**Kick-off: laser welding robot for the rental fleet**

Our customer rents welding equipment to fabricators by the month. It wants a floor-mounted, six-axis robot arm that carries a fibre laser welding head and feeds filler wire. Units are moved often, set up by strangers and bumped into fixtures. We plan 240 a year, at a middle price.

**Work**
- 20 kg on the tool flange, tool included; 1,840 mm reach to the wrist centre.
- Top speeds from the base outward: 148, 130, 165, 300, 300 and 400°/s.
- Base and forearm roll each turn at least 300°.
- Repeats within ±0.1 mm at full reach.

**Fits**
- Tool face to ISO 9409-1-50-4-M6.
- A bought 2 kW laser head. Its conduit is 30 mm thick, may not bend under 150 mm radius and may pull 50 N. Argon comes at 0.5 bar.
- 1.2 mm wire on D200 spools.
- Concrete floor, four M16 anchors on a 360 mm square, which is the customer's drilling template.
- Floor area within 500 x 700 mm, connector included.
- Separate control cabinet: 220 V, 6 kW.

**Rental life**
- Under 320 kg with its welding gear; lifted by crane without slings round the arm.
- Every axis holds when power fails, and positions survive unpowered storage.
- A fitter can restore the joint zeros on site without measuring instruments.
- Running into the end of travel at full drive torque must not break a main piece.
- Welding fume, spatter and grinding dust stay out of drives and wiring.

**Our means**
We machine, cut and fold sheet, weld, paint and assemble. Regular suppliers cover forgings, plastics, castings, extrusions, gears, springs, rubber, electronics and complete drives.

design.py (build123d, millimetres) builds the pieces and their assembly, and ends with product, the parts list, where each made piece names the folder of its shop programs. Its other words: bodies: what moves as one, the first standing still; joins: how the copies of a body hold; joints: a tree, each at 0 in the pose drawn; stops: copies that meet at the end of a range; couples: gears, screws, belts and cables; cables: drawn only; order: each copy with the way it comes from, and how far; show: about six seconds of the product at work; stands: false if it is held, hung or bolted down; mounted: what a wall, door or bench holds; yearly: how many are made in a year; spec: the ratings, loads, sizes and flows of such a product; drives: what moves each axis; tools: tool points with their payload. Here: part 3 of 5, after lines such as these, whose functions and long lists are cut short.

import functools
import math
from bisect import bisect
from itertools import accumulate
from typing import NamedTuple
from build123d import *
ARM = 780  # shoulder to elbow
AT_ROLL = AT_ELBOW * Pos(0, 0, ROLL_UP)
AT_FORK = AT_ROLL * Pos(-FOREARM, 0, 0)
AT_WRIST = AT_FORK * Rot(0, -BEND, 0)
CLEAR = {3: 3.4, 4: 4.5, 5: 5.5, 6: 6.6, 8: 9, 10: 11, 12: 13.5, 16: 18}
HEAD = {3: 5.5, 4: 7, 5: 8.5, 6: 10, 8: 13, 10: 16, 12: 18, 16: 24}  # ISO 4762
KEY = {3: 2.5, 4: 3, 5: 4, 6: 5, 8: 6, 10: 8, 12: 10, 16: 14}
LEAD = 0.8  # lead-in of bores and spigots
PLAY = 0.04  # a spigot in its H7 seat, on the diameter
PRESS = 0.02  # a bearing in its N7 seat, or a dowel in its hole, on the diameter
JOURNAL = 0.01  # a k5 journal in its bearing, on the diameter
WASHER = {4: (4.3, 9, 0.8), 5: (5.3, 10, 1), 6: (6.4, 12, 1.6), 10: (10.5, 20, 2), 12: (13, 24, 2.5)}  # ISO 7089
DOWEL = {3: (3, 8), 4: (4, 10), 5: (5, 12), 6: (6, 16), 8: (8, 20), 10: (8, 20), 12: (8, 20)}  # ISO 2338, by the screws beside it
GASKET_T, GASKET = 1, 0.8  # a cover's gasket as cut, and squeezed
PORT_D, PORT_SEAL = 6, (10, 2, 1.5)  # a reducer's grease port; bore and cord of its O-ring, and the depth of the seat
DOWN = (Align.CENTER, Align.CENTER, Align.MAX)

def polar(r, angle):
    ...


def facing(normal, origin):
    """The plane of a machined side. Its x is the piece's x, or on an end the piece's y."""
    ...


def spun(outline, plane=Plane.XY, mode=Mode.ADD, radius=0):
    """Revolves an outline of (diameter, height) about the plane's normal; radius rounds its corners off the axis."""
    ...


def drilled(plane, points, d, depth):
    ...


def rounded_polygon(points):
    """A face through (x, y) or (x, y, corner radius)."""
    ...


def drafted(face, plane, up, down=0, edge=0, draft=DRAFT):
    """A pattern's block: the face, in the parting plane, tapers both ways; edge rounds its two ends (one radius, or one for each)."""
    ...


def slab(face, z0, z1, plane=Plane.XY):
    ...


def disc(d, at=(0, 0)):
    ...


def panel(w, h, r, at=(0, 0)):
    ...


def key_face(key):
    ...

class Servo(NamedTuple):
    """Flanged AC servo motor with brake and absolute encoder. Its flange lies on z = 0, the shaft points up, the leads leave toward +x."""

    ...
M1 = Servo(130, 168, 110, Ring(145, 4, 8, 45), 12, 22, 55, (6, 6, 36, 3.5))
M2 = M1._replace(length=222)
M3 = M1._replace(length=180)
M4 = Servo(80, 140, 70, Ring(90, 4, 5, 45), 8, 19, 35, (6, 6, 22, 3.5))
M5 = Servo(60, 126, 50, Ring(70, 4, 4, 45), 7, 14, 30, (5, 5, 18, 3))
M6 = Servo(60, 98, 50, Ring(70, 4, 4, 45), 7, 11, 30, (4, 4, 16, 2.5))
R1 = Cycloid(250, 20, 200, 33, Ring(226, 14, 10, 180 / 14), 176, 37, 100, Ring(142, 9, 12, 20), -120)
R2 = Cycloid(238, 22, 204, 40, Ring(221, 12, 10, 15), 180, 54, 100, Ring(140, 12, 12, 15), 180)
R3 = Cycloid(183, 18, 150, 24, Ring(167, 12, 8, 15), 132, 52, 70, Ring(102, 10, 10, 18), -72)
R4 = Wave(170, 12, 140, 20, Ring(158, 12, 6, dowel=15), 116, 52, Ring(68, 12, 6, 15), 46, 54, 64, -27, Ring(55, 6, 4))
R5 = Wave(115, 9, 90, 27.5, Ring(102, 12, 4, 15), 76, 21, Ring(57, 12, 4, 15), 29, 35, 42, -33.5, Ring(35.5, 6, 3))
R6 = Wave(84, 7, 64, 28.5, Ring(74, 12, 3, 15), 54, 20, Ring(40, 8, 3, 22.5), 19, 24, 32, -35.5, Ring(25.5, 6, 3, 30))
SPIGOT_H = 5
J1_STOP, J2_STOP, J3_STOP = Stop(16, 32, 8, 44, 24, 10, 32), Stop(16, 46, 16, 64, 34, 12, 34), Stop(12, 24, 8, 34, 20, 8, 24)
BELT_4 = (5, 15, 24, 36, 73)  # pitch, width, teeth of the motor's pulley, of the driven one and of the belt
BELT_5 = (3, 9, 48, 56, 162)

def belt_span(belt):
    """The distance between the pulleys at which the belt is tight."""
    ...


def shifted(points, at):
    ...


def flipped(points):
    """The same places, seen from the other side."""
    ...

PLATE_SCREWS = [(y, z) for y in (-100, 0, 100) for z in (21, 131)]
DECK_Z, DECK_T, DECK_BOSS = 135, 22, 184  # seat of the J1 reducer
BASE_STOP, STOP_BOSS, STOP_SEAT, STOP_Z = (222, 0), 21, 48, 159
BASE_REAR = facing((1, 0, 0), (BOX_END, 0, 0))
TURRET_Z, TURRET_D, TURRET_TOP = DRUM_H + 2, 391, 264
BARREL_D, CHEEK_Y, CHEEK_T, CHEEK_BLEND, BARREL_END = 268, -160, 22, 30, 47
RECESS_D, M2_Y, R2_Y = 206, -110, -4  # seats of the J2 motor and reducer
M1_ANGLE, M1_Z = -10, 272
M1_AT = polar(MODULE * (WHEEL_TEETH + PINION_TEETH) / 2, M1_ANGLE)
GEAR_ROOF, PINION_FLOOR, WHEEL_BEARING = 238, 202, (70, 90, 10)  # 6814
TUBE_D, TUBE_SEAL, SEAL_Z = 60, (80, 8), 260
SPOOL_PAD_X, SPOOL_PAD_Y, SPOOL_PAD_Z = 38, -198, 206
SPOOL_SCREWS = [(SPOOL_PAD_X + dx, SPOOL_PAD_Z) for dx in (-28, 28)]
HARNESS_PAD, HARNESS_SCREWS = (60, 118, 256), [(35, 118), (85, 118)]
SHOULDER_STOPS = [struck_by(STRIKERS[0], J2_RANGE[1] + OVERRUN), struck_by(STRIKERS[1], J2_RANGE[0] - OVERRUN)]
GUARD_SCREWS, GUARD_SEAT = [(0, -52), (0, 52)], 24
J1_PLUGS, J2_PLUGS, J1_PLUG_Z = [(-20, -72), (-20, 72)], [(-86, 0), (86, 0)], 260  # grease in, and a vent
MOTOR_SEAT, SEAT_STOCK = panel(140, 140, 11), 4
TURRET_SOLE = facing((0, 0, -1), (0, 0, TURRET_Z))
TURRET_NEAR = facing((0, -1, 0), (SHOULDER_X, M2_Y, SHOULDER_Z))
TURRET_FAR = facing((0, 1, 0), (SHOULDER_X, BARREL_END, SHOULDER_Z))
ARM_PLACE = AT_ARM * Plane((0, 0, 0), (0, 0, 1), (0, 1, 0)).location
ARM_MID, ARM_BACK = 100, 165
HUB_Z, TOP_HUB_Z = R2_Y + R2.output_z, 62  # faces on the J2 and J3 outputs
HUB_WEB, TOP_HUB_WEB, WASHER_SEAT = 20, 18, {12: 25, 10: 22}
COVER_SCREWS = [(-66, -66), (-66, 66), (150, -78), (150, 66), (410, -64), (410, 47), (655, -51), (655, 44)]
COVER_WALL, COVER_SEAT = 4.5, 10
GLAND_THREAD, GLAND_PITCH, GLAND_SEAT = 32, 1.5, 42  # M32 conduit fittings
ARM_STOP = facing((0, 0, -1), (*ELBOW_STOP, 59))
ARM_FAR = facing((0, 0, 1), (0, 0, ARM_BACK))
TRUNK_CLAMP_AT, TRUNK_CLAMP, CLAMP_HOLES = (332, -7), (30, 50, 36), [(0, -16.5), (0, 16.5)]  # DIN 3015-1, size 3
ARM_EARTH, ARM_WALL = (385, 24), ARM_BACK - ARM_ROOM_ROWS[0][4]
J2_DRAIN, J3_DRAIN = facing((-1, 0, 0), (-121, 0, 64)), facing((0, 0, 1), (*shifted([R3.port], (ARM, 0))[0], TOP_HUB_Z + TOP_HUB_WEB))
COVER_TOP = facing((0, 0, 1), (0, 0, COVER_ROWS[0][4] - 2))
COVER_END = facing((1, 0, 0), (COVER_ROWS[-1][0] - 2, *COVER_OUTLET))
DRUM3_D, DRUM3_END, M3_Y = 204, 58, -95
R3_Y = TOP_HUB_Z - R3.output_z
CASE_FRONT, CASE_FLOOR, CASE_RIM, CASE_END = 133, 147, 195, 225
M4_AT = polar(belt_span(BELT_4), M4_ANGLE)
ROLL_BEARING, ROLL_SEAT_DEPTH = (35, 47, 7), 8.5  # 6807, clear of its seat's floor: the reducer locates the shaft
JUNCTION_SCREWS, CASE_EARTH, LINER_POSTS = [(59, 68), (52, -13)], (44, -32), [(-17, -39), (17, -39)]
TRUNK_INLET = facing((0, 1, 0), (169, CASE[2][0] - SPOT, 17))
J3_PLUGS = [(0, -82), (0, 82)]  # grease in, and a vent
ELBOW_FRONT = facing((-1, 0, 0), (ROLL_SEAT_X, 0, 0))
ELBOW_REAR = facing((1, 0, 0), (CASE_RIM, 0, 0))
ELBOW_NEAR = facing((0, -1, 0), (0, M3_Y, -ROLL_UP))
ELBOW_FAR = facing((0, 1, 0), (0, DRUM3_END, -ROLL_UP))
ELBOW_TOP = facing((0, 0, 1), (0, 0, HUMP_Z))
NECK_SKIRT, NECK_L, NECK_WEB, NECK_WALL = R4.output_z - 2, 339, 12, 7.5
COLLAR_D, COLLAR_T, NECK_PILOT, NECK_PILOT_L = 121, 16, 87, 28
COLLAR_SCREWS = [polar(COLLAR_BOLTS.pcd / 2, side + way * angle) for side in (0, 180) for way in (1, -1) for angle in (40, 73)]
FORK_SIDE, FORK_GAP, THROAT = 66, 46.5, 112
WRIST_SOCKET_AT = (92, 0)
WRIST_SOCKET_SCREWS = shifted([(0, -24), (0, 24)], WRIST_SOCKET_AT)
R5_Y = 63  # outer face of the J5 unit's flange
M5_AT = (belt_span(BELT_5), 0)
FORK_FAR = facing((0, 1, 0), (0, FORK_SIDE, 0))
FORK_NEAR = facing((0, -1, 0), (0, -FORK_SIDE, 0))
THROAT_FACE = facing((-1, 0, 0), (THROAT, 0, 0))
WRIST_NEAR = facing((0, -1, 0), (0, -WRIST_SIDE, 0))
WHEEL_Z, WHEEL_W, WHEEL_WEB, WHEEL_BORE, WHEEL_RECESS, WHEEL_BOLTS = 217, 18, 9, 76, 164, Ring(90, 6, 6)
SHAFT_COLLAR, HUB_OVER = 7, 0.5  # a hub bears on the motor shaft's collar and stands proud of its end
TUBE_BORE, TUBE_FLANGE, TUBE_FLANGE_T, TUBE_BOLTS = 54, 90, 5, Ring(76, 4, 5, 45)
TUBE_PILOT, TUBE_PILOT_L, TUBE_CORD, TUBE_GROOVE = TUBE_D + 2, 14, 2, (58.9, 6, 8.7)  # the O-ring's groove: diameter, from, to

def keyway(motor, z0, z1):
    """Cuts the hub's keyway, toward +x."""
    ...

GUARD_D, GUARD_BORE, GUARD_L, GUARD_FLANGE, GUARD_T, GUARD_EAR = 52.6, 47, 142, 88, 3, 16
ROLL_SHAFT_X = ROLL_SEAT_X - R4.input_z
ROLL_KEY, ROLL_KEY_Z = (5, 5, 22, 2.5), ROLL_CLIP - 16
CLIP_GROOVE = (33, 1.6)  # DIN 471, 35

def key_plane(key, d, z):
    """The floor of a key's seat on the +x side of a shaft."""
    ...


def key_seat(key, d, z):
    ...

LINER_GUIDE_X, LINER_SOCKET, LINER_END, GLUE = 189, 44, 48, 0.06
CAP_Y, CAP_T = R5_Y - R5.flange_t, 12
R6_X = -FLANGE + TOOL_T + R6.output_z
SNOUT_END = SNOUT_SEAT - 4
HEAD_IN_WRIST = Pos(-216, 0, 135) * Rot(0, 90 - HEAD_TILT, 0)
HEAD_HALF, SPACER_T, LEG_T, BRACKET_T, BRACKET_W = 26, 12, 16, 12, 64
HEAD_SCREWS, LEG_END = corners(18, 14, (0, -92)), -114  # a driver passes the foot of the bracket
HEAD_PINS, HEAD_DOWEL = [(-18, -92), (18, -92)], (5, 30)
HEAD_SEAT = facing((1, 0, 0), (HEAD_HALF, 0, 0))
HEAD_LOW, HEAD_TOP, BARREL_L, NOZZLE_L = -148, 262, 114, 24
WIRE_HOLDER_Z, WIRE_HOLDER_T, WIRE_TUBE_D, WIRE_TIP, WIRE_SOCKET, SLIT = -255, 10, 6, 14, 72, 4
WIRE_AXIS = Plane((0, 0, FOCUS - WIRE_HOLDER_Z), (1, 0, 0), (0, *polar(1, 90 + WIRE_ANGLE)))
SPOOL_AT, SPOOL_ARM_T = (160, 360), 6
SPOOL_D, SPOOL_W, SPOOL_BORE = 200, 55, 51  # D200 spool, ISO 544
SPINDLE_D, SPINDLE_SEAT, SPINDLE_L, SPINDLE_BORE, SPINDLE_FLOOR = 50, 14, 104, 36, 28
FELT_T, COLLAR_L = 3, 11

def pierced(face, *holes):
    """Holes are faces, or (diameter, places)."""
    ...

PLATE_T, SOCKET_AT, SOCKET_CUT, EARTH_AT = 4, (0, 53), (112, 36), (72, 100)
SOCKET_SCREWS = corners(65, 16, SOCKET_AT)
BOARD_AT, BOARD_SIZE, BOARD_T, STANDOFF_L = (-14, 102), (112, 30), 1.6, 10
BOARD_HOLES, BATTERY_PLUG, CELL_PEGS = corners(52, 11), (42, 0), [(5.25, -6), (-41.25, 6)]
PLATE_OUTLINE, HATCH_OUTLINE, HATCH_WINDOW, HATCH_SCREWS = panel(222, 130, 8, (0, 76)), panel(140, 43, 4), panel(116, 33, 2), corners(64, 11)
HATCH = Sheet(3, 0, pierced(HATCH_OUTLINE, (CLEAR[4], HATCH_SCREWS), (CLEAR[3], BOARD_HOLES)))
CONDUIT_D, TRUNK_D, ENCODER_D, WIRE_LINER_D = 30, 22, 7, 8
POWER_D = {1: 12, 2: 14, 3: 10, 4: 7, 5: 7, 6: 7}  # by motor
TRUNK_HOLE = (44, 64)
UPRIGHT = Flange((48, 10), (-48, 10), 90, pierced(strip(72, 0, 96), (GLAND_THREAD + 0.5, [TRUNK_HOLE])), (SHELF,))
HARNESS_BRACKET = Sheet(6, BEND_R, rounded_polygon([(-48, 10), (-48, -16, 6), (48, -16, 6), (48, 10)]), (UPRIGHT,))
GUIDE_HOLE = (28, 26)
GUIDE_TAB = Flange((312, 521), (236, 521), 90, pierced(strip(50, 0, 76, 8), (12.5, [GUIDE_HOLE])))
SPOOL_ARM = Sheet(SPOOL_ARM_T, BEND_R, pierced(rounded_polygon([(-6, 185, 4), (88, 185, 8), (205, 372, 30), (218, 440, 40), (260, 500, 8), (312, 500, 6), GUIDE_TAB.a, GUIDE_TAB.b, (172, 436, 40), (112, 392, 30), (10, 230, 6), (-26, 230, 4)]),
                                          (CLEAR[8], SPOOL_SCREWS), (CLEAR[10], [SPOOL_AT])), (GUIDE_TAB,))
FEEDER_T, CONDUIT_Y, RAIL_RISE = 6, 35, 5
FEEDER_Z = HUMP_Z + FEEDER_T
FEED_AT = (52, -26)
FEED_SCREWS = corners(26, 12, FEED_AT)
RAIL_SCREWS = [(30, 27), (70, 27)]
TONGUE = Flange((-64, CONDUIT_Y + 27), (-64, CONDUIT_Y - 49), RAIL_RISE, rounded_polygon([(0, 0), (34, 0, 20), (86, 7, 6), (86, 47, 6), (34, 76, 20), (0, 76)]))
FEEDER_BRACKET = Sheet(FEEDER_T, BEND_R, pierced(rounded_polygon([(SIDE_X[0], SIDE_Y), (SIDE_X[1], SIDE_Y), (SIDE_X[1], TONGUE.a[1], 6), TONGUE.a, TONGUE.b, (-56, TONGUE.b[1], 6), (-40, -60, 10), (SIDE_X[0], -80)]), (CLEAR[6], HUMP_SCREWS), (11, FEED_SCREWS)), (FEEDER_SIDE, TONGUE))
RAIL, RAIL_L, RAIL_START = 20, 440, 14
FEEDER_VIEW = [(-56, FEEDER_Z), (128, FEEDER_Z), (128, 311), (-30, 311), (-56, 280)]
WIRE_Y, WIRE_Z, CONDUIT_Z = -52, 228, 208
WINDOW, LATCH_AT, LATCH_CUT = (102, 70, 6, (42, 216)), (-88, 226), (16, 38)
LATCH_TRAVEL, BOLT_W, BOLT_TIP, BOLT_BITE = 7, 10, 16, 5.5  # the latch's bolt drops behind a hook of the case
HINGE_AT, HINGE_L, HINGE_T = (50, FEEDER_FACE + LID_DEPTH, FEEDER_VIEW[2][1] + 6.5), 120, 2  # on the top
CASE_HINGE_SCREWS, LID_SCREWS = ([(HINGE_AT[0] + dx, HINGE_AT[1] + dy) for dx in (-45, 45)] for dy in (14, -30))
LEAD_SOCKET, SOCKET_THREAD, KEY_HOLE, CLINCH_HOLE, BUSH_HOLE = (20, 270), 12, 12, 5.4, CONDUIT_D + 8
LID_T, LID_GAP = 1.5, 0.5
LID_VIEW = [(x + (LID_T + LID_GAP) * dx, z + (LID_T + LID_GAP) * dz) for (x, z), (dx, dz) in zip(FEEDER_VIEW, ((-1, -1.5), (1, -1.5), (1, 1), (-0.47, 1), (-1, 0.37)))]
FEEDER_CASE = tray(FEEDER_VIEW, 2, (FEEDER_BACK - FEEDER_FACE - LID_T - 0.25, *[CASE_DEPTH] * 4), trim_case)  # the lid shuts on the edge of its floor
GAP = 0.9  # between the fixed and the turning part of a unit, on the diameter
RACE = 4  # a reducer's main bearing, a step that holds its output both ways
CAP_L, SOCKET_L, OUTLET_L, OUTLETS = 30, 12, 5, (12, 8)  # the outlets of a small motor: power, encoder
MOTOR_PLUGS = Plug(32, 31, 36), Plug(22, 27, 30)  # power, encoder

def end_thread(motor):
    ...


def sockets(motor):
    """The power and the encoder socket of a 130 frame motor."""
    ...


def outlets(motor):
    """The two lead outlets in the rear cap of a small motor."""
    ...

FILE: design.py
def rotor_outline(motor, gap=0):
    core, collar, rear = 0.52 * motor.frame + gap, motor.shaft + 6 + gap, CAP_L - motor.length
    return [(0, rear + 4 - gap), (collar, rear + 4 - gap), (collar, rear + 14 - gap / 2), (core, rear + 14 - gap / 2), (core, gap / 2 - 22), (collar, gap / 2 - 22), (collar, SHAFT_COLLAR)]


def make_motor(motor):
    side, rear, high = motor.frame, CAP_L - motor.length, 6 if motor.frame > 100 else 3
    with BuildPart() as case:
        add(slab(panel(side, side, side / 9), rear, 0))
        for x, y in motor.bolts.points:
            add(slab(panel(side / 3, side / 3, HEAD[motor.bolts.size] / 2, [v + math.copysign(side / 6 - HEAD[motor.bolts.size] / 2 - 1, v) for v in (x, y)]), rear, -motor.flange), mode=Mode.SUBTRACT)
        drilled(Plane.XY, motor.bolts.points, CLEAR[motor.bolts.size], motor.flange)
        spun([(0, 0), (motor.pilot - PLAY, 0), (motor.pilot - PLAY, high - 0.5), (motor.pilot - PLAY - 1, high), (0, high)])
        for z in (-motor.flange - 10, rear + 44):  # joints of the end shield and of the brake
            add(slab(pierced(panel(side + 4, side + 4, 0), panel(side - 2, side - 2, side / 9)), z, z + 1), mode=Mode.SUBTRACT)
        if side > 100:
            for angle in (90, 180, 270):
                for y in (-27, -9, 9, 27):
                    add(Rot(0, 0, angle) * slab(panel(6, 8, 0, (side / 2, y)), rear + 50, -motor.flange - 15), mode=Mode.SUBTRACT)
            for plane, plug in zip(sockets(motor), MOTOR_PLUGS):
                add(slab(disc(plug.thread), 0, SOCKET_L, plane))
        spun(rotor_outline(motor, GAP) + [(0, SHAFT_COLLAR)], mode=Mode.SUBTRACT)
    return case.part


def make_encoder(motor):
    side = motor.frame
    with BuildPart() as cap:
        add(drafted(panel(0.9 * side, 0.9 * side, 0.4 * side if side > 100 else 0.36 * side), Plane.XY.offset(CAP_L - motor.length), 0, CAP_L, edge=side / 25))
        if side < 100:
            for d, (x, y, z) in zip(OUTLETS, outlets(motor)):
                add(slab(disc(d, (x, y)), z, -motor.length))
    return cap.part


def key_z(motor):
    return motor.shaft_l - motor.key[2] / 2 - 2


def make_rotor(motor):
    d = motor.shaft - 0.02
    with BuildPart() as rotor:
        spun(rotor_outline(motor) + [(d, SHAFT_COLLAR), (d, motor.shaft_l - 0.5), (d - 1, motor.shaft_l), (0, motor.shaft_l)])
        key_seat(motor.key, motor.shaft, key_z(motor))
        if motor is not M6:
            drilled(Plane.XY.offset(motor.shaft_l), [(0, 0)], end_thread(motor), 2.4 * end_thread(motor))
    return rotor.part


def make_key(key):
    with BuildPart() as part:
        extrude(key_face(key), key[1])
    return part.part


def make_motor_plug(size):
    d, high, long = size
    with BuildPart() as plug:
        spun([(d, 2), (d + 6, 2), (d + 6, 15), (d + 1, 15), (d + 1, high + d / 2 - 3), (d - 5, high + d / 2), (0, high + d / 2), (0, SOCKET_L), (d, SOCKET_L)])
        spun([(0, 0), (d - 5, 0), (d - 5, long - 12), (d - 2, long - 12), (d - 2, long - 4), (d - 8, long), (0, long)], Plane((0, 0, high), (0, 1, 0), (1, 0, 0)))
    return plug.part


BEND_PLUG_L = 9


def make_bend_plug(d):
    """Screws onto an outlet of the J5 motor, whose end lies on z = 0."""
    with BuildPart() as plug:
        spun([(0, 0), (d, 0), (d, -4), (d + 3, -4), (d + 3, 4), (d - 1, BEND_PLUG_L), (0, BEND_PLUG_L)])
    return plug.part


def dowel_seat(ring, z, way=-1):
    """The hole of a reducer in which its dowel is pressed, from z down or up."""
    d, length = DOWEL[ring.size]
    add(slab(disc(d - PRESS, ring.pin), z, z + way * length / 2), mode=Mode.SUBTRACT)


def make_dowel(d, length):
    with BuildPart() as dowel:
        spun([(0, 0), (0.85 * d, 0), (d, 0.2 * d), (d, length - 0.2 * d), (0.85 * d, length), (0, length)])
    return dowel.part


def make_diamond_pin(d, length):
    """Its round shank lies below z = 0. Its head bears on two narrow lands, toward +y and -y: it clocks a joint, and leaves the centring to the pilot"""
    head, half, land = d - PLAY, length / 2, d / 4
    with BuildPart() as pin:
        spun([(0, 0), (head, 0), (head, half - 0.2 * d), (0.85 * d, half), (0, half)])
        add(slab(rounded_polygon([(x * way, y * way) for way in (1, -1) for x, y in ((0.35 * d, 0), (land / 2, d / 2), (-land / 2, d / 2))]), 0, half), mode=Mode.INTERSECT)
        spun([(0, -half), (0.85 * d, -half), (d, 0.2 * d - half), (d, 0), (0, 0)])
    return pin.part


RING_CORD, RING_SEAT, RING_Z = 2.5, 2, -10  # O-ring on a cycloidal reducer's pilot


def make_cycloid_case(unit):
    pilot, top, groove = unit.pilot - PLAY, unit.output_z - 5, unit.pilot - 2 * RING_SEAT
    with BuildPart() as case:
        spun([(unit.output - 20, -unit.pilot_l), (pilot - 2, -unit.pilot_l), (pilot, 1 - unit.pilot_l), (pilot, RING_Z - 1.7), (groove, RING_Z - 1.7), (groove, RING_Z + 1.7), (pilot, RING_Z + 1.7), (pilot, 0),
              (unit.flange, 0), (unit.flange, unit.flange_t), (unit.pilot - 2, unit.flange_t), (unit.pilot - 2, top), (unit.output + GAP, top), (unit.output + GAP, top - 4),
              (unit.output + RACE + GAP, top - 4), (unit.output + RACE + GAP, 4 - unit.pilot_l), (unit.output - 20, 4 - unit.pilot_l)])
        drilled(Plane.XY.offset(unit.flange_t), unit.bolts.points, CLEAR[unit.bolts.size], unit.flange_t)
        dowel_seat(unit.bolts, 0, 1)
    return case.part


def output_depth(unit):
    return 2 * unit.output_bolts.size + 2


def make_cycloid_output(unit):
    """The way of the grease through the gearing to the port is drawn as one bore."""
    low, top, spigot = 4.3 - unit.pilot_l, unit.output_z + SPIGOT_H, unit.spigot - PLAY
    inside = [(TUBE_PILOT + 2, top), (TUBE_PILOT, top - 2), (TUBE_PILOT, 12.3), (72 + GAP, 12.3), (72 + GAP, low)] if unit is R1 else [(0, top), (0, 10), (28 + GAP, 10), (28 + GAP, low)]
    with BuildPart() as output:
        spun([(unit.output + RACE, low), (unit.output + RACE, unit.output_z - 9.3), (unit.output, unit.output_z - 9.3), (unit.output, unit.output_z - 1), (unit.output - 2, unit.output_z),
              (spigot, unit.output_z), (spigot, top - 1), (spigot - 2, top), *inside])
        drilled(Plane.XY.offset(unit.output_z), unit.output_bolts.points, unit.output_bolts.size, output_depth(unit))
        dowel_seat(unit.output_bolts, unit.output_z)
        drilled(Plane.XY.offset(unit.output_z), [unit.port], PORT_D, unit.output_z - low)
        drilled(Plane.XY.offset(unit.output_z), [unit.port], PORT_SEAL[0] + 2 * PORT_SEAL[1], PORT_SEAL[2])
        if unit is R1:
            drilled(Plane.XY.offset(top), TUBE_BOLTS.points, 5, 10)
    return output.part


def make_centre_sleeve():
    """The hollow input of the J1 reducer."""
    seat, journal, (bore, _, width) = TURRET_Z - WHEEL_Z, TURRET_Z - GEAR_ROOF, WHEEL_BEARING
    with BuildPart() as sleeve:
        spun([(64, 12), (72, 12), (72, seat + 11), (104, seat + 11), (104, seat), (WHEEL_BORE - PLAY, seat), (WHEEL_BORE - PLAY, journal), (bore + JOURNAL, journal), (bore + JOURNAL, journal - width), (64, journal - width)])
        drilled(Plane.XY.offset(seat + 11), WHEEL_BOLTS.points, 6, 11)
    return sleeve.part


INPUT_GEAR_SEAT = 67


def make_input_gear():
    """The J2 and J3 reducers' input gear, on the motor's shaft."""
    end = M2.shaft_l + HUB_OVER
    with BuildPart() as gear:
        spun([(M2.shaft, SHAFT_COLLAR), (40, SHAFT_COLLAR), (40, 60), (28, 64), (28, 100), (15, 100), (15, INPUT_GEAR_SEAT), (CLEAR[8], INPUT_GEAR_SEAT), (CLEAR[8], end), (M2.shaft, end)])
        keyway(M2, 0, end)
    return gear.part


def make_wave_housing(unit):
    body_d, top = unit.body - PLAY, unit.output_z - 4
    with BuildPart() as case:
        spun([(unit.shaft + GAP, -unit.depth), (body_d - 1.6, -unit.depth), (body_d, 0.8 - unit.depth), (body_d, 0), (unit.flange, 0), (unit.flange, unit.flange_t), (body_d, unit.flange_t), (body_d, top - 0.8),
              (body_d - 1.6, top), (unit.output + GAP, top), (unit.output + GAP, top - 3), (unit.output + RACE + GAP, top - 3), (unit.output + RACE + GAP, 2), (unit.shaft + GAP, 2)])
        drilled(Plane.XY.offset(unit.flange_t), unit.bolts.points, CLEAR[unit.bolts.size], unit.flange_t)
        dowel_seat(unit.bolts, *((unit.flange_t, -1) if unit is R5 else (0, 1)))
    return case.part


def make_wave_output(unit):
    rim = unit.output - PLAY
    with BuildPart() as output:
        spun([(unit.shaft + GAP, 2.3), (rim + RACE, 2.3), (rim + RACE, unit.output_z - 7.3), (rim, unit.output_z - 7.3), (rim, unit.output_z - 0.5), (rim - 1, unit.output_z), (unit.shaft + GAP, unit.output_z)])
        drilled(Plane.XY.offset(unit.output_z), unit.output_bolts.points, unit.output_bolts.size, output_depth(unit))
        dowel_seat(unit.output_bolts, unit.output_z)
    return output.part


def make_wave_input(unit):
    with BuildPart() as shaft:
        spun([(unit.bore, unit.input_z), (unit.input - PLAY, unit.input_z), (unit.input - PLAY, -unit.depth - 0.4), (unit.shaft, -unit.depth - 0.4), (unit.shaft, unit.output_z - 1), (unit.bore, unit.output_z - 1)])
        drilled(facing((0, 0, -1), (0, 0, unit.input_z)), unit.input_bolts.points, unit.input_bolts.size, -unit.input_z - unit.depth - 0.4)
    return shaft.part

def belt_sizes(belt):
    """Of the HTD form: the pitch line above the pulley, the tooth's depth, the back above the pitch line."""
    return {3: (0.38, 1.2, 0.85), 5: (0.57, 2.1, 1.17)}[belt[0]]


def pulley_rim(belt, teeth, middle):
    """Adds the toothed rim and its two flanges."""
    below, depth, _ = belt_sizes(belt)
    r, half = teeth * belt[0] / (2 * math.pi) - below, belt[1] / 2 + 0.5
    grooves = [polar(r - deep, 360 * (k + share) / teeth) for k in range(teeth) for share, deep in ((-0.32, 0), (-0.18, depth), (0.18, depth), (0.32, 0))]
    add(slab(rounded_polygon(grooves), middle - half, middle + half))
    for z in (middle - half - 1, middle + half):
        add(slab(disc(2 * r + 5), z, z + 1))


BELT_4_Z, BELT_5_Z = M4.shaft_l + HUB_OVER - BELT_4[1] / 2 - 1.5, 31.5  # the belts' middles above the motors' flanges


def make_motor_pulley(motor, belt, middle):
    end = motor.shaft_l + HUB_OVER
    with BuildPart() as pulley:
        pulley_rim(belt, belt[2], middle)
        add(slab(disc(motor.shaft + 11), SHAFT_COLLAR, middle))
        spun([(0, 0), (motor.shaft, 0), (motor.shaft, end), (motor.shaft + 8, end), (motor.shaft + 8, end + 10), (0, end + 10)], mode=Mode.SUBTRACT)
        keyway(motor, 0, end + 10)
    return pulley.part


def make_roll_pulley():
    d = ROLL_BEARING[0]
    with BuildPart() as pulley:
        pulley_rim(BELT_4, BELT_4[3], BELT_4_Z)
        spun([(0, -1), (d + 3.5, -1), (d + 3.5, 1), (47, 1), (47, BELT_4_Z), (0, BELT_4_Z)])
        add(slab(disc(d + PLAY), -2, 40), mode=Mode.SUBTRACT)
        keyway(Servo(*M4[:5], d, 0, ROLL_KEY), -2, 40)
    return pulley.part


def make_bend_pulley():
    """On z = 0 it bears on the reducer's input."""
    with BuildPart() as pulley:
        pulley_rim(BELT_5, BELT_5[3], FORK_SIDE + BELT_5_Z - R5_Y + R5.input_z)
        spun([(0, -8), (R5.input, -8), (R5.input, 0), (R5.bore - 1, 0), (R5.bore - 1, 3), (R5.input + 1, 3), (R5.input + 1, 10), (0, 10)], mode=Mode.SUBTRACT)
        drilled(Plane.XY.offset(3), R5.input_bolts.points, CLEAR[3], 3)
    return pulley.part


def make_belt(belt):
    """Round the driven pulley at the origin and the motor's on +x; drawn without its teeth."""
    below, _, back = belt_sizes(belt)
    r1, r2, span = *(n * belt[0] / (2 * math.pi) for n in (belt[3], belt[2])), belt_span(belt)
    angle = math.degrees(math.acos((r1 - r2) / span))

    def run(out):
        a, b = Vector(polar(r1 + out, angle)), Vector(polar(r2 + out, angle)) + Vector(span, 0)
        return Wire([Edge.make_line(a, b), Edge.make_three_point_arc(b, (span + r2 + out, 0), (b.X, -b.Y)), Edge.make_line((b.X, -b.Y), (a.X, -a.Y)), Edge.make_three_point_arc((a.X, -a.Y), (-r1 - out, 0), a)])

    with BuildPart() as part:
        extrude(Face(run(back), [run(-below)]), belt[1] / 2, both=True)
    return part.part


def make_ring(bore, outside, height):
    """Washers, bearing rings and other plain rings, on z = 0."""
    with BuildPart() as ring:
        spun([(bore, 0), (outside, 0), (outside, height), (bore, height)])
    return ring.part


def make_race(bearing, outer):
    """The balls are drawn as a rib of the inner ring."""
    bore, outside, width = bearing
    wall, gap = (outside - bore) / 3.4, 0.1 * outer
    seat, shield, middle = (outside, outside - wall, (bore + outside) / 2 + gap) if outer else (bore, bore + wall, (bore + outside) / 2)
    half = [(seat, 0), (shield, 0), (shield, 0.5), (middle, 0.5), (middle, width / 3 - gap), (middle + 2, width / 3 - gap)]
    with BuildPart() as race:
        spun(half + [(d, width - z) for d, z in half[::-1]])
    return race.part


def make_circlip():
    with BuildPart() as clip:
        add(slab(pierced(disc(40.5, (-0.8, 0)), (CLIP_GROOVE[0], [(0, 0)]), panel(10, 4, 0, (18, 0))), 0, 1.5))
    return clip.part


def make_shaft_seal():
    outside, height = TUBE_SEAL[0] + 0.2, TUBE_SEAL[1]
    with BuildPart() as seal:
        spun([(outside, 0), (outside, height), (TUBE_D + 3, height), (TUBE_D - 0.6, 3), (TUBE_D + 3, 1), (TUBE_D + 6, 1), (TUBE_D + 6, height - 2), (outside - 4, height - 2), (outside - 4, 0)])
    return seal.part


def make_o_ring(bore, cord):
    with BuildPart() as ring:
        Torus((bore + cord) / 2, cord / 2)
    return ring.part


def hexagon(flats):
    return rounded_polygon([polar(flats / math.sqrt(3), 60 * k) for k in range(6)])


@functools.cache
def make_screw(size, length):
    with BuildPart() as screw:
        spun([(0, -length), (size, -length), (size, 0), (HEAD[size], 0), (HEAD[size], 0.9 * size), (HEAD[size] - 0.2 * size, size), (0, size)])
        add(slab(hexagon(KEY[size]), 0.45 * size, size), mode=Mode.SUBTRACT)
    return screw.part


def make_stud(size, length):
    with BuildPart() as rod:
        Cylinder(size / 2, length, align=DOWN)
    return rod.part


def make_nut(size, flats, height):
    with BuildPart() as nut:
        extrude(pierced(hexagon(flats), (size, [(0, 0)])), height)
    return nut.part


def make_screw_plug(d):
    with BuildPart() as plug:
        Cylinder(d / 2, 8, align=DOWN)
        add(slab(hexagon(d / 2), -4, 0), mode=Mode.SUBTRACT)
    return plug.part


def make_set_screw(size, length):
    """Its socket end lies on z = 0."""
    with BuildPart() as screw:
        spun([(0, -length), (0.76 * size, -length), (size, 0.12 * size - length), (size, 0), (0, 0)])
        add(slab(hexagon(size / 2), -0.5 * size, 0), mode=Mode.SUBTRACT)
    return screw.part


def make_lock_nut():
    with BuildPart() as nut:
        add(make_nut(10, 16, 8.4))
        spun([(10, 8.4), (15, 8.4), (12.8, 11.4), (10, 11.4)])
    return nut.part


def make_clinch_nut():
    with BuildPart() as nut:
        spun([(4, -0.9), (CLINCH_HOLE, -0.9), (CLINCH_HOLE, 0), (7.9, 0), (7.9, 2), (4, 2)])
    return nut.part


def make_stop_sleeve(stop):
    bore, cup, spigot = stop.screw + 0.5, HEAD[stop.screw] + 0.5, stop.seat - PLAY
    with BuildPart() as sleeve:
        spun([(bore, -stop.spigot), (spigot - 2 * LEAD, -stop.spigot), (spigot, LEAD - stop.spigot), (spigot, 0), (stop.sleeve, 0), (stop.sleeve, stop.height), (cup, stop.height), (cup, stop.sleeve_l), (bore, stop.sleeve_l)])
    return sleeve.part


def make_stop_ring(stop):
    with BuildPart() as ring:
        spun([(stop.sleeve, 0), (stop.d, 0), (stop.d, stop.height - 2), (stop.d - 4, stop.height), (stop.sleeve, stop.height)])
    return ring.part


def make_conduit_fitting(play=0):
    """With play, the cable turns in it."""
    with BuildPart() as fitting:
        spun([(0, -12), (GLAND_THREAD, -12), (GLAND_THREAD, 0), (34, 0), (34, 22), (30, 26), (0, 26)])
        add(slab(hexagon(35), 0, 7))
        add(slab(disc(TRUNK_D + play), -12, 26), mode=Mode.SUBTRACT)
    return fitting.part


TRUNK_CLAMP_SEAT = 30


def make_trunk_clamp():
    length, width, height = TRUNK_CLAMP
    with BuildPart() as clamp:
        extrude(panel(length, width, 3), height)
        add(slab(disc(TRUNK_D, (0, height / 2)), -length, length, Plane.YZ), mode=Mode.SUBTRACT)
        drilled(Plane.XY.offset(height), CLAMP_HOLES, CLEAR[6], height)
        drilled(Plane.XY.offset(height), CLAMP_HOLES, HEAD[6] + 1, height - TRUNK_CLAMP_SEAT)
    return clamp.part


SLIDE_BORE = CONDUIT_D + 3  # of the rings and bushes that guide the laser's conduit


def make_slide_bush():
    """The wall lies below z = 0."""
    d, t = BUSH_HOLE - 0.2, FEEDER_CASE.t
    with BuildPart() as bush:
        spun([(SLIDE_BORE + 5, 4), (d + 5, 4), (d + 6, 0), (d, 0), (d, -t), (d + 1.2, -t), (d - 0.6, -8), (SLIDE_BORE + 2, -8), (SLIDE_BORE, -5), (SLIDE_BORE, 0)])
    return bush.part


def make_grommet(hole, wall, cables):
    """The wall lies below z = 0. Each cable, (diameter, place), has a hole that closes round it."""
    with BuildPart() as grommet:
        spun([(0, 2.5), (hole + 4, 2.5), (hole + 5, 0), (hole, 0), (hole, -wall), (hole + 3, -wall), (hole, -wall - 2.5), (0, -wall - 2.5)])
        for d, at in cables:
            drilled(Plane.XY.offset(2.5), [at], d, wall + 5)
    return grommet.part


CLAMP_D, CLAMP_H, CLAMP_SPREAD = NECK_PILOT + 2.5, 14, 3  # a rubber insert in the neck's mouth holds the leads that twist behind it
CLAMP_Z = NECK_L - SPIGOT_H - 3 - CLAMP_H
TUBE_CABLES = [(TRUNK_D, (6.5, 7)), (POWER_D[1], (9, -11.5)), (ENCODER_D, (-1.5, -17)), (POWER_D[2], (-11.5, -6.5)), (ENCODER_D, (-11, 10))]
TRUNNION_CABLES = [(6, (8, -7.5)), (5, (8, -0.5)), (3, (8, 4.5))]  # the leads of J6, and the wrist's earth
INSERT_SQUEEZE, INSERT_H = 1.5, 18  # rubber inserts that hold these in the cable guard and in the trunnion
LINER_CABLES = [(POWER_D[5], (-5, 0)), (5, (0, -6)), (POWER_D[6], (5, 0)), (5, (0, 6)), (3, (5.5, -5.8))]
GROMMET_CABLES = [[(POWER_D[3], (-4, 0)), (6, (6, 0))], [(POWER_D[4], (-4, -3.5)), (6, (-2, 5.5)), (4, (4.5, -1))]]


def make_cable_clamp(d, height, cables):
    with BuildPart() as clamp:
        extrude(pierced(disc(d), *((size, [at]) for size, at in cables)), height)
    return clamp.part


# The trunk's cores fan out in the junction to nine sockets; the wrist's socket holds the two leads of J6.
# A plug fits only its own circuit (IEC 60204-1): power, encoder and feeder differ in outline, and each axis has its groove in another place
JUNCTION_H, JUNCTION_FACE, INLET_H = 16, 70, 37
JUNCTION = [(-30, 44, 3), (36, 44), (36, -20, 3), (62, -20, 3), (JUNCTION_FACE, -6), (JUNCTION_FACE, 55), (64, 70), (46, 86), (32, 91), (-30, 91, 3)]
JUNCTION_PINS = [(start + 16 * k, z) for start, z, count in ((-22, 56, 5), (-16, 79, 4)) for k in range(count)]
PLUG_IN, PLUG_OUT, CODE_W, CODE_STEP = 8, 12, 1.6, 2.5
CODINGS = {**{f"J{k} {kind}": (size, CODE_STEP * (k - 4.5)) for kind, size in (("power", (13, 18)), ("encoder", (14, 14))) for k in (3, 4, 5, 6)}, "Feeder harness": ((8, 19), 0)}
JUNCTION_CIRCUITS = ["J3 power", "J3 encoder", "J5 power", "J6 power", "J5 encoder", "Feeder harness", "J4 encoder", "J4 power", "J6 encoder"]
WRIST_CIRCUITS = ["J6 power", "J6 encoder"]
WRIST_PINS = [facing((1, 0, 0), (15, y, 14)) for y in (10, -10)]


def plug_face(circuit, play=0):
    """One corner is cut off, and the side across from it has the coding groove."""
    size, code = CODINGS[circuit]
    x, y, half = size[0] / 2 + play, size[1] / 2 + play, CODE_W / 2 - play
    return rounded_polygon([(x, y - 3), (x - 3, y), (-x, y), (-x, code + half), (CODE_W - x, code + half), (CODE_W - x, code - half), (-x, code - half), (-x, -y), (x, -y)])


def make_harness_plug(circuit):
    half = CODINGS[circuit][0][1] / 2
    with BuildPart() as plug:
        add(slab(plug_face(circuit), -PLUG_IN, PLUG_OUT))
        for way in (1, -1):
            add(slab(rounded_polygon([(way * (half - 1), -7), (way * (half + 0.5), -3), (way * (half - 1), -3)]), -2, 1, Plane.YZ))
    return plug.part


def plug_socket(plane, circuit):
    add(slab(plug_face(circuit, 0.1), -PLUG_IN, 0, plane), mode=Mode.SUBTRACT)
    add(slab(panel(4, CODINGS[circuit][0][1] + 2, 0, (-0.5, 0)), -PLUG_IN, -3, plane), mode=Mode.SUBTRACT)


def make_junction():
    with BuildPart() as block:
        add(slab(rounded_polygon(JUNCTION), 0, JUNCTION_H))
        add(slab(panel(32, 40, 3, (JUNCTION_FACE - 16, TRUNK_INLET.origin.Z)), 0, INLET_H))
        for pin, circuit in zip(JUNCTION_PINS, JUNCTION_CIRCUITS):
            plug_socket(Plane((*pin, JUNCTION_H)), circuit)
        drilled(Plane.XY.offset(JUNCTION_H), JUNCTION_SCREWS, CLEAR[5], JUNCTION_H)
    return block.part


def make_wrist_socket():
    with BuildPart() as block:
        add(slab(panel(30, 58, 4), 0, 4))
        add(slab(panel(30, 38, 0), 0, 26))
        for plane, circuit in zip(WRIST_PINS, WRIST_CIRCUITS):
            plug_socket(plane, circuit)
        drilled(Plane.XY.offset(4), shifted(WRIST_SOCKET_SCREWS, (-WRIST_SOCKET_AT[0], 0)), CLEAR[4], 4)
    return block.part


SOCKET_DEPTH, RELIEF_AT, RELIEF_T, SOCKET_PINS = 24, 52, 12, (16, -4, -16, -30, -44)


def make_base_socket():
    """Bulkhead housing of size 24 B with its modular insert, and behind it the frame that clamps the cables."""
    with BuildPart() as socket:
        add(slab(panel(140, 43, 4), 0, 5))
        add(slab(panel(120, 43, 5), 0, 29))
        add(slab(panel(SOCKET_CUT[0] - 2, SOCKET_CUT[1] - 2, 2), -SOCKET_DEPTH, 0))
        add(slab(panel(84, 3, 0, (-12, -15.5)), -RELIEF_AT, -SOCKET_DEPTH))
        add(slab(pierced(panel(84, SOCKET_CUT[1] - 2, 0, (-12, 0)), *((d, [(pin, 0)]) for (d, _), pin in zip(TUBE_CABLES, SOCKET_PINS))), -RELIEF_AT - RELIEF_T, -RELIEF_AT))
        add(slab(panel(112, 35, 3), 14, 29), mode=Mode.SUBTRACT)
        for x in range(-45, 46, 18):
            add(slab(panel(14, 28, 1, (x, 0)), 14, 26))
        for y in (-24, 24):
            add(slab(panel(70, 5, 2, (0, y)), 12, 24))
        drilled(Plane.XY.offset(5), shifted(SOCKET_SCREWS, (-SOCKET_AT[0], -SOCKET_AT[1])), CLEAR[4], 5)
    return socket.part


def make_standoff():
    with BuildPart() as standoff:
        extrude(pierced(hexagon(5.5), (3, [(0, 0)])), STANDOFF_L)
    return standoff.part


HOLDER_Z = 30


def make_conduit_holder():
    """A ring with flared mouths, in which the conduit slides and turns."""
    ring = Plane.YZ.shift_origin((0, 0, HOLDER_Z))
    with BuildPart() as holder:
        add(slab(disc(CONDUIT_D + 14), -10, 10, ring))
        add(slab(panel(20, 26, 2), 0, 16))
        add(slab(panel(14, 10, 2, (0, -12)), HOLDER_Z + 12, HOLDER_Z + 27))
        spun([(0, -10), (SLIDE_BORE + 6, -10), (SLIDE_BORE + 2, -7), (SLIDE_BORE, -3), (SLIDE_BORE, 3), (SLIDE_BORE + 2, 7), (SLIDE_BORE + 6, 10), (0, 10)], ring, Mode.SUBTRACT)
        drilled(Plane.XY.offset(70), [(0, 0)], 10, 64)
        drilled(Plane.XY.offset(6), [(0, 0)], CLEAR[5], 6)
    return holder.part


GAS_PORT, WIRE_PORT, WATER_PORTS = (36, -16, 58), (0, -36, -96), [(36, 0, 58), (36, 16, 58)]


def make_laser_head():
    side = 2 * HEAD_HALF
    with BuildPart() as head:
        add(drafted(panel(side, side, 7), Plane.XY, 110, 120, edge=4, draft=0.01))
        add(slab(panel(side + 8, side + 8, 5, (-4.5, 0)), -6, 16))  # drawer of the protective window
        add(slab(panel(side + 4, side + 4, 7, (-2.5, 0)), 88, 102))  # drawer of the focus lens
        add(slab(panel(12, 14, 3, (-36, 0)), 0, 12))
        add(slab(panel(40, 40, 6, (0, 42)), 20, 96))  # wobble motor
        spun([(16, HEAD_LOW), (30, HEAD_LOW), (36, HEAD_LOW + 8), (36, -132), (44, -130), (44, -118), (0, -118), (0, HEAD_LOW + 12), (16, HEAD_LOW + 12)])
        for x, y, z in (GAS_PORT, WIRE_PORT, *WATER_PORTS):
            add(slab(disc(12, (x, y)), z - 22, z))
            add(slab(panel(*((16, 9) if x else (9, 16)), 0, (x * 0.8, y if x else y * 0.8)), z - 21, z - 11))
        drilled(HEAD_SEAT, HEAD_SCREWS, 5, 10)
        drilled(HEAD_SEAT, HEAD_PINS, HEAD_DOWEL[0], 8)
    return head.part


def make_wire_nozzle():
    """Guide tube with its tip and the socket of the liner; the spot lies at the origin."""
    d = WIRE_TUBE_D
    with BuildPart() as nozzle:
        spun([(1.4, WIRE_TIP), (3, WIRE_TIP), (d, WIRE_TIP + 12), (d, WIRE_SOCKET - 2), (d + 3, WIRE_SOCKET - 2), (d + 3, WIRE_SOCKET + 10), (d, WIRE_SOCKET + 10), (d, WIRE_SOCKET), (1.4, WIRE_SOCKET - 4)])
    return nozzle.part


def make_collimator():
    with BuildPart() as collimator:
        spun([(0, 110), (46, 110), (46, 128), (38, 132), (38, 200), (0, 200)])
    return collimator.part


def make_fibre_socket():
    with BuildPart() as socket:
        spun([(0, 200), (46, 200), (46, 232), (40, 240), (26, 240), (26, 250), (32, 250), (32, HEAD_TOP), (0, HEAD_TOP)])
    return socket.part


FEED_ROLL_D, FEED_X = 40, FEED_AT[0]
FEED_ROLL = facing((0, -1, 0), (FEED_X, WIRE_Y, WIRE_Z - FEED_ROLL_D / 2 - 0.6))
FEED_GUIDES, FEED_LEAD = (-20, 112), (FEED_X + 20, -11, 282)


def make_feed_unit():
    """Feed plate with its foot, worm gear motor, pressure arm and wire guides, in the elbow's coordinates."""
    floor, near = FEEDER_Z + 2, facing((0, -1, 0), (0, WIRE_Y + 14, 0))
    with BuildPart() as unit:
        add(slab(panel(66, 40, 3, FEED_AT), floor, floor + 10))
        add(slab(rounded_polygon([(20, floor + 8), (84, floor + 8), (110, 200, 8), (110, 280, 8), (-14, 280, 8), (-14, 200, 8)]), -8, 0, near))
        add(slab(disc(62, (FEED_X, FEED_ROLL.origin.Z)), -44, -8, near))
        add(slab(disc(44, FEED_LEAD[:2]), 200, FEED_LEAD[2]))
        add(slab(disc(30, (FEED_X, WIRE_Z + 15.6)), 0, 20, near))
        add(slab(rounded_polygon([(0, 250, 5), (100, 250, 5), (100, 266, 5), (0, 266, 5)]), 0, 24, near))
        add(slab(disc(16, (8, WIRE_Y)), 262, 300))
        for x0, x1 in ((FEED_GUIDES[0], 26), (78, FEED_GUIDES[1])):
            add(slab(disc(12, (WIRE_Y, WIRE_Z)), x0, x1, Plane.YZ))
            add(slab(panel(16, 16, 2, ((x0 + x1) / 2, WIRE_Z)), 0, 14, near))
        add(slab(disc(10 + GAP), -44, 0, FEED_ROLL), mode=Mode.SUBTRACT)
        drilled(facing((0, 0, -1), (0, 0, floor)), flipped(FEED_SCREWS), 5, 9)
    return unit.part


def make_feed_roll():
    with BuildPart() as roll:
        spun([(0, -43.5), (10, -43.5), (10, -6), (FEED_ROLL_D, -6), (FEED_ROLL_D, -0.7), (FEED_ROLL_D - 1.4, 0), (FEED_ROLL_D, 0.7), (FEED_ROLL_D, 6), (22, 6), (22, 14), (0, 14)])
    return roll.part


LEAD_BACK, LEAD_FRONT, LEAD_PLUG_END = 10, 9.5, 35  # GX12 socket and plug, from the inside of the wall


def make_lead_socket():
    with BuildPart() as socket:
        spun([(0, -LEAD_BACK), (7, -LEAD_BACK), (7, -6.5), (SOCKET_THREAD, -6.5), (SOCKET_THREAD, -2), (15, -2), (15, 0), (SOCKET_THREAD, 0), (SOCKET_THREAD, LEAD_FRONT), (9.6, LEAD_FRONT), (9.6, 1), (0, 1)])
    return socket.part


def make_lead_plug():
    with BuildPart() as plug:
        spun([(0, 1), (9.3, 1), (9.3, LEAD_FRONT), (SOCKET_THREAD, LEAD_FRONT), (SOCKET_THREAD, 4.5), (15, 4.5), (15, 13), (13, 13), (13, 24), (9, 27), (9, LEAD_PLUG_END), (0, LEAD_PLUG_END)])
    return plug.part


LATCH_PAD, LATCH_BODY = (-8, 5), 9  # along the latch, downward: the thumb pad, and the end of the body behind the sheet


def make_latch_case():
    """Snaps into the lid's front. The spring inside it, which shoots the bolt, is left out."""
    (w, h), (top, low) = LATCH_CUT, LATCH_PAD
    with BuildPart() as case:
        add(slab(panel(w + 6, h + 6, 3), 0, 2))
        add(slab(panel(w - 0.3, h - 0.3, 1), -LID_T, 0))
        add(slab(panel(w - 0.3, h / 2 + LATCH_BODY - 1, 1, (0, (LATCH_BODY + 1 - h / 2) / 2)), -9, 0))
        for way in (1, -1):
            add(slab(rounded_polygon([(way * (w / 2 - 1), -LID_T), (way * (w / 2 + 0.5), -LID_T), (way * (w / 2 - 1), -8)]), 0, 10, Plane.XZ))
        add(slab(panel(BOLT_W + 0.2, 30, 0, (0, top - LATCH_TRAVEL + 14.5)), -7.1, -1.9), mode=Mode.SUBTRACT)
        add(slab(panel(BOLT_W - 1.8, low - top + LATCH_TRAVEL, 0, (0, (low + top - LATCH_TRAVEL) / 2)), -2, 2), mode=Mode.SUBTRACT)
    return case.part


def make_latch_slide():
    """The bolt's bevel rides over the hook as the lid shuts."""
    half, (top, low) = BOLT_W / 2, LATCH_PAD
    with BuildPart() as slide:
        add(slab(rounded_polygon([(-half, top), (half, top), (half, BOLT_TIP - 7), (2 - half, BOLT_TIP), (-half, BOLT_TIP)]), -7, -2))
        add(slab(panel(BOLT_W - 2, low - top, 0, (0, (low + top) / 2)), -2, 1))
        add(slab(panel(BOLT_W - 2, 3, 0, (0, top + 1.5)), 1, 3))
    return slide.part


KNUCKLE, HINGE_PIN, HINGE_MIDDLE = 8, 4, 80


def hinge_leaf(x0, x1, z, screws):
    """A leaf that lies on the height z of the feeder, drawn about the pin: x toward the back, y up."""
    low = z - HINGE_AT[2]
    add(slab(panel(x1 - x0, HINGE_T, 0, ((x0 + x1) / 2, low + HINGE_T / 2)), -HINGE_L / 2, HINGE_L / 2))
    drilled(Plane.XZ.offset(-low), [(y - HINGE_AT[1], x - HINGE_AT[0]) for x, y in screws], CLEAR[4], HINGE_T)
    return low


def make_case_leaf():
    with BuildPart() as leaf:
        low = hinge_leaf(0.5, 22, FEEDER_VIEW[2][1], CASE_HINGE_SCREWS)
        for way in (1, -1):
            for face in (disc(KNUCKLE), panel(3, -low, 0, (2, low / 2))):
                add(slab(face, way * (HINGE_MIDDLE / 2 + 0.1), way * HINGE_L / 2))
        add(slab(disc(HINGE_PIN), -HINGE_L / 2, HINGE_L / 2))
    return leaf.part


def make_lid_leaf():
    with BuildPart() as leaf:
        low = hinge_leaf(-38, -KNUCKLE / 2, LID_VIEW[2][1], LID_SCREWS)
        for face in (disc(KNUCKLE), panel(KNUCKLE, HINGE_T, 0, (-KNUCKLE / 2, low + HINGE_T / 2))):
            add(slab(face, -HINGE_MIDDLE / 2, HINGE_MIDDLE / 2))
        add(slab(disc(HINGE_PIN + 0.1), -HINGE_L / 2, HINGE_L / 2), mode=Mode.SUBTRACT)
    return leaf.part


def make_spool():
    with BuildPart() as spool:
        spun([(SPOOL_BORE, 0), (SPOOL_D, 0), (SPOOL_D, 4), (104, 4), (104, SPOOL_W - 4), (SPOOL_D, SPOOL_W - 4), (SPOOL_D, SPOOL_W), (SPOOL_BORE, SPOOL_W)])
        with Locations((0, 0, SPOOL_W)), PolarLocations(44, 8):
            Cylinder(4, 30, align=DOWN, mode=Mode.SUBTRACT)
    return spool.part


def make_hole_plug():
    with BuildPart() as plug:
        spun([(0, -5), (KEY_HOLE - 1, -5), (KEY_HOLE + 1, -FEEDER_CASE.t), (KEY_HOLE, -FEEDER_CASE.t), (KEY_HOLE, 0), (KEY_HOLE + 3, 0), (KEY_HOLE + 2, 1.2), (0, 1.2)])
    return plug.part


def make_spindle_plug():
    with BuildPart() as plug:
        spun([(SPINDLE_BORE - 5, -24), (SPINDLE_BORE - 1, -24), (SPINDLE_BORE + 0.1, -22), (SPINDLE_BORE + 0.1, 0), (46, 0), (46, 6), (40, 9), (0, 9), (0, 5), (SPINDLE_BORE - 5, 5)])
    return plug.part


# ---------------------------------------------------------------- where the drives and fittings sit
def on(frame, plane, at=(0, 0), out=0):
    return frame * plane.location * Pos(*at, out)


def each(seat, points, out=0):
    return [seat * Pos(*point, out) for point in points]


FLOOR, OVER = Location(), Rot(180, 0, 0)
R1_SEAT = TURRET_SOLE.location
M1_SEAT = on(FLOOR, facing((0, 0, -1), (*M1_AT, M1_Z))) * Rot(0, 0, 90)
PINION_SEAT = M1_SEAT * Rot(0, 0, -90 - M1_ANGLE)
WHEEL_SEAT = Pos(0, 0, WHEEL_Z) * Rot(0, 0, M1_ANGLE)
TUBE_SEAT, GUARD_PLACE = Pos(0, 0, DECK_Z - SPIGOT_H), Pos(0, 0, SEAL_Z)
R2_SEAT = on(FLOOR, TURRET_FAR, out=R2_Y - BARREL_END)
M2_SEAT = TURRET_NEAR.location * OVER * Rot(0, 0, 90)
R3_SEAT = on(AT_ROLL, ELBOW_FAR, out=R3_Y - DRUM3_END)
M3_SEAT = on(AT_ROLL, ELBOW_NEAR) * OVER * Rot(0, 0, 180)
R4_SEAT = on(AT_ROLL, ELBOW_FRONT)
NECK_SEAT = R4_SEAT * Pos(0, 0, R4.output_z)
CASE_SEAT = on(AT_ROLL, ELBOW_REAR, out=CASE_FLOOR - CASE_RIM)
M4_SEAT = CASE_SEAT * Pos(*M4_AT)
ROLL_SEAT = on(AT_ROLL, ELBOW_REAR, out=ROLL_SHAFT_X - CASE_RIM)
FORK_BELT_SIDE, FORK_CABLE_SIDE = on(AT_FORK, FORK_FAR), on(AT_FORK, FORK_NEAR)
R5_PLANE = facing((0, -1, 0), (0, R5_Y, 0))
R5_SEAT, M5_SEAT = on(AT_FORK, R5_PLANE), FORK_BELT_SIDE * Pos(*M5_AT)
BEND_PULLEY_SEAT = R5_SEAT * Pos(0, 0, R5.input_z) * OVER
TRUNNION_SEAT_AT, CAP_SEAT = on(AT_WRIST, WRIST_NEAR), FORK_CABLE_SIDE * Pos(0, 0, CAP_Y - FORK_SIDE)
R6_SEAT = on(AT_WRIST, facing((-1, 0, 0), (R6_X, 0, 0)))
M6_SEAT = R6_SEAT * Pos(0, 0, SNOUT_END) * Rot(0, 0, 90)
HUB_SEAT, TOOL_SEAT = M6_SEAT * Pos(0, 0, R6.input_z - SNOUT_END), R6_SEAT * Pos(0, 0, R6.output_z)
AT_HEAD = AT_WRIST * HEAD_IN_WRIST
PLATE_SEAT = BASE_REAR.offset(GASKET).location
HATCH_SEAT = PLATE_SEAT * Pos(*BOARD_AT, PLATE_T + GASKET)
BOARD_SEAT = HATCH_SEAT * Pos(0, 0, -STANDOFF_L) * OVER
COVER_PLACE, CASE_COVER_PLACE = ARM_PLACE * Pos(0, 0, GASKET), on(AT_ROLL, ELBOW_REAR, out=GASKET)
SIDE_COVER_PLACES = [side * Pos(0, 0, GASKET) for side in (FORK_BELT_SIDE, FORK_CABLE_SIDE)]
UNDER_COVER = Pos(0, 0, -(GASKET + GASKET_T) / 2)
LINER_GUIDE_SEAT = CASE_SEAT * Pos(0, 0, LINER_GUIDE_X - CASE_FLOOR)
WRIST_SOCKET_SEAT = FORK_CABLE_SIDE * Pos(*WRIST_SOCKET_AT)
WIRE_HOLDER_SEAT = AT_HEAD * Pos(0, 0, WIRE_HOLDER_Z)
WIRE_NOZZLE_SEAT = on(WIRE_HOLDER_SEAT, WIRE_AXIS)
HARNESS_PLUGS = each(CASE_SEAT, JUNCTION_PINS, JUNCTION_H) + [on(WRIST_SOCKET_SEAT, plane) for plane in WRIST_PINS]
BEND_PLUGS = [M5_SEAT * Pos(*at) * OVER for at in outlets(M5)]
ACCESS_PLUGS = each(on(AT_FORK, THROAT_FACE), COLLAR_SCREWS, -1.5)
# Each reducer with the seats of its case and of its output
UNITS = {1: (R1, R1_SEAT, R1_SEAT), 2: (R2, R2_SEAT, ARM_PLACE * Pos(0, 0, R2_Y)), 3: (R3, R3_SEAT, ARM_PLACE * Pos(ARM, 0, R3_Y)),
         4: (R4, R4_SEAT, R4_SEAT), 5: (R5, R5_SEAT, on(AT_WRIST, R5_PLANE)), 6: (R6, R6_SEAT, R6_SEAT)}
HARNESS_SEAT = Pos(*HARNESS_PAD)
UPRIGHT_SEAT = HARNESS_SEAT * HARNESS_BRACKET.place(UPRIGHT)
SPOOL_ARM_SEAT = Plane.XZ.offset(-SPOOL_PAD_Y).location
SPINDLE_SEAT_AT = SPOOL_ARM_SEAT * Pos(*SPOOL_AT, SPOOL_ARM_T)
GUIDE_SEAT = SPOOL_ARM_SEAT * SPOOL_ARM.place(GUIDE_TAB) * Pos(*GUIDE_HOLE) * OVER
BRACKET_SEAT = on(AT_ROLL, ELBOW_TOP)
TONGUE_SEAT = BRACKET_SEAT * FEEDER_BRACKET.place(TONGUE)
RAIL_SEAT = TONGUE_SEAT * Pos(RAIL_START, RAIL_SCREWS[0][1], FEEDER_BRACKET.t + RAIL / 2)
FEEDER_FLOOR = AT_ROLL * Pos(0, 0, FEEDER_Z)
TRUNK_CLAMP_PLACE = on(ARM_PLACE, ARM_FAR, TRUNK_CLAMP_AT)
GREASE_PLUGS = [*each(Pos(0, 0, J1_PLUG_Z), J1_PLUGS), *each(TURRET_NEAR.location, J2_PLUGS, SEAT_STOCK), *each(on(AT_ROLL, ELBOW_NEAR), J3_PLUGS, 3),
                on(ARM_PLACE, J2_DRAIN), on(ARM_PLACE, J3_DRAIN)]
PORTS = [output * Pos(*unit.port, unit.output_z - PORT_SEAL[2] / 2) for unit, _, output in (UNITS[k] for k in (1, 2, 3))]

FITTINGS = [UPRIGHT_SEAT * Pos(*TRUNK_HOLE) * OVER, on(COVER_PLACE, COVER_TOP), on(COVER_PLACE, COVER_END), on(AT_ROLL, TRUNK_INLET)]
PLUGS = [seat * plane.location * Rot(0, 0, turn) for seat, motor, turn in ((M1_SEAT, M1, 180), (M2_SEAT, M2, 0), (M3_SEAT, M3, -55)) for plane in sockets(motor)]
STOPS = [Pos(*BASE_STOP, STOP_Z), *each(TURRET_FAR.location, flipped(SHOULDER_STOPS)), on(ARM_PLACE, ARM_STOP)]
COLLAR_SEAT = SPINDLE_SEAT_AT * Pos(0, 0, SPINDLE_SEAT + SPOOL_W + FELT_T - 0.4)
LEAD_SEAT = on(AT_ROLL, facing((1, 0, 0), (FEEDER_VIEW[1][0] - FEEDER_CASE.t, *LEAD_SOCKET)))
CASE_TOP, LID_TOP = (AT_ROLL * Pos(0, 0, view[2][1]) for view in (FEEDER_VIEW, LID_VIEW))
CLINCH_SEATS = [seat * OVER for seat in each(CASE_TOP, CASE_HINGE_SCREWS, -FEEDER_CASE.t) + each(LID_TOP, LID_SCREWS, -LID_T)]
HINGE_SEAT, LATCH_SEAT = on(AT_ROLL, facing((1, 0, 0), HINGE_AT)), on(AT_ROLL, facing((-1, 0, 0), (LID_VIEW[0][0], *LATCH_AT)))
CONDUIT_BUSHES = [on(AT_ROLL, facing((way, 0, 0), (FEEDER_VIEW[k][0], CONDUIT_Y, CONDUIT_Z))) for k, way in ((0, -1), (1, 1))]


def key_on(seat, motor):
    return seat * key_plane(motor.key, motor.shaft, key_z(motor)).location


def motor_screws(seat, motor):
    return each(seat * Pos(0, 0, -motor.flange) * OVER, motor.bolts.points)


def shaft_end(seat, motor, out=0):
    return seat * Pos(0, 0, motor.shaft_l + HUB_OVER + out)


LOCK_T = 0.6  # a toothed washer, pressed flat

# All but the earth screws go in with medium thread locker, and those of the reducers and stops are of class 12.9; the list names only their sizes
# socket cap screws, ISO 4762: thread, length, the body that they go with, and their places
SCREWS = {
    "J1 output screw": (12, 40, "base", each(Pos(0, 0, DECK_Z - DECK_T) * OVER, R1.output_bolts.points)),
    "Cable tube screw": (5, 12, "base", each(TUBE_SEAT * OVER, TUBE_BOLTS.points, TUBE_FLANGE_T)),
    "Connector plate screw": (5, 12, "base", each(PLATE_SEAT, PLATE_SCREWS, PLATE_T)),
    "Base socket screw": (4, 10, "base", each(PLATE_SEAT, SOCKET_SCREWS, PLATE_T + 5)),
    "Hatch screw": (4, 8, "base", each(HATCH_SEAT, HATCH_SCREWS, HATCH.t)),
    "Standoff screw": (3, 8, "base", each(HATCH_SEAT, BOARD_HOLES, HATCH.t)),
    "Board screw": (3, 6, "base", each(BOARD_SEAT, BOARD_HOLES, BOARD_T)),
    "J1 stop screw": (16, 35, "base", [STOPS[0] * Pos(0, 0, J1_STOP.sleeve_l)]),
    "Earth screw": (6, 16, "base", each(PLATE_SEAT * OVER, flipped([EARTH_AT]))),
    "J1 case screw": (10, 35, "turret", each(R1_SEAT, R1.bolts.points, R1.flange_t)),
    "Centre wheel screw": (6, 20, "j1 wheel", each(WHEEL_SEAT, WHEEL_BOLTS.points, WHEEL_WEB)),
    "Pinion screw": (8, 20, "j1 rotor", [shaft_end(PINION_SEAT, M1, 3)]),
    "J1 motor screw": (8, 25, "turret", motor_screws(M1_SEAT, M1)),
    "J2 case screw": (10, 35, "turret", each(R2_SEAT, R2.bolts.points, R2.flange_t)),
    "J2 gear screw": (8, 25, "j2 rotor", [M2_SEAT * Pos(0, 0, INPUT_GEAR_SEAT)]),
    "J2 motor screw": (8, 25, "turret", motor_screws(M2_SEAT, M2)),
    "Guard screw": (5, 12, "turret", each(GUARD_PLACE, GUARD_SCREWS, GUARD_T + WASHER[5][2])),
    "J2 stop screw": (16, 50, "turret", [seat * Pos(0, 0, J2_STOP.sleeve_l) for seat in STOPS[1:3]]),
    "Harness bracket screw": (6, 16, "turret", each(Pos(0, 0, HARNESS_PAD[2]), HARNESS_SCREWS, HARNESS_BRACKET.t)),
    "Spool arm screw": (8, 16, "turret", each(SPOOL_ARM_SEAT, SPOOL_SCREWS, SPOOL_ARM_T)),
    "Spindle screw": (10, 50, "turret", [SPINDLE_SEAT_AT * Pos(0, 0, SPINDLE_FLOOR + 2.5)]),
    "J2 output screw": (12, 40, "arm", each(ARM_PLACE, R2.output_bolts.points, HUB_Z + HUB_WEB + WASHER[12][2])),
    "J3 output screw": (10, 35, "arm", each(ARM_PLACE * Pos(ARM, 0), R3.output_bolts.points, TOP_HUB_Z + TOP_HUB_WEB + WASHER[10][2])),
    "J3 stop screw": (12, 40, "arm", [STOPS[3] * Pos(0, 0, J3_STOP.sleeve_l)]),
    "Trunk clamp screw": (6, 40, "arm", each(TRUNK_CLAMP_PLACE, CLAMP_HOLES, TRUNK_CLAMP_SEAT)),
    "Arm earth screw": (5, 10, "arm", each(on(ARM_PLACE, ARM_FAR), [ARM_EARTH], LOCK_T)),
    "Harness cover screw": (5, 20, "arm", each(COVER_PLACE, COVER_SCREWS, ARM_BACK + COVER_SEAT)),
    "J3 case screw": (8, 40, "elbow", each(R3_SEAT, R3.bolts.points, R3.flange_t)),
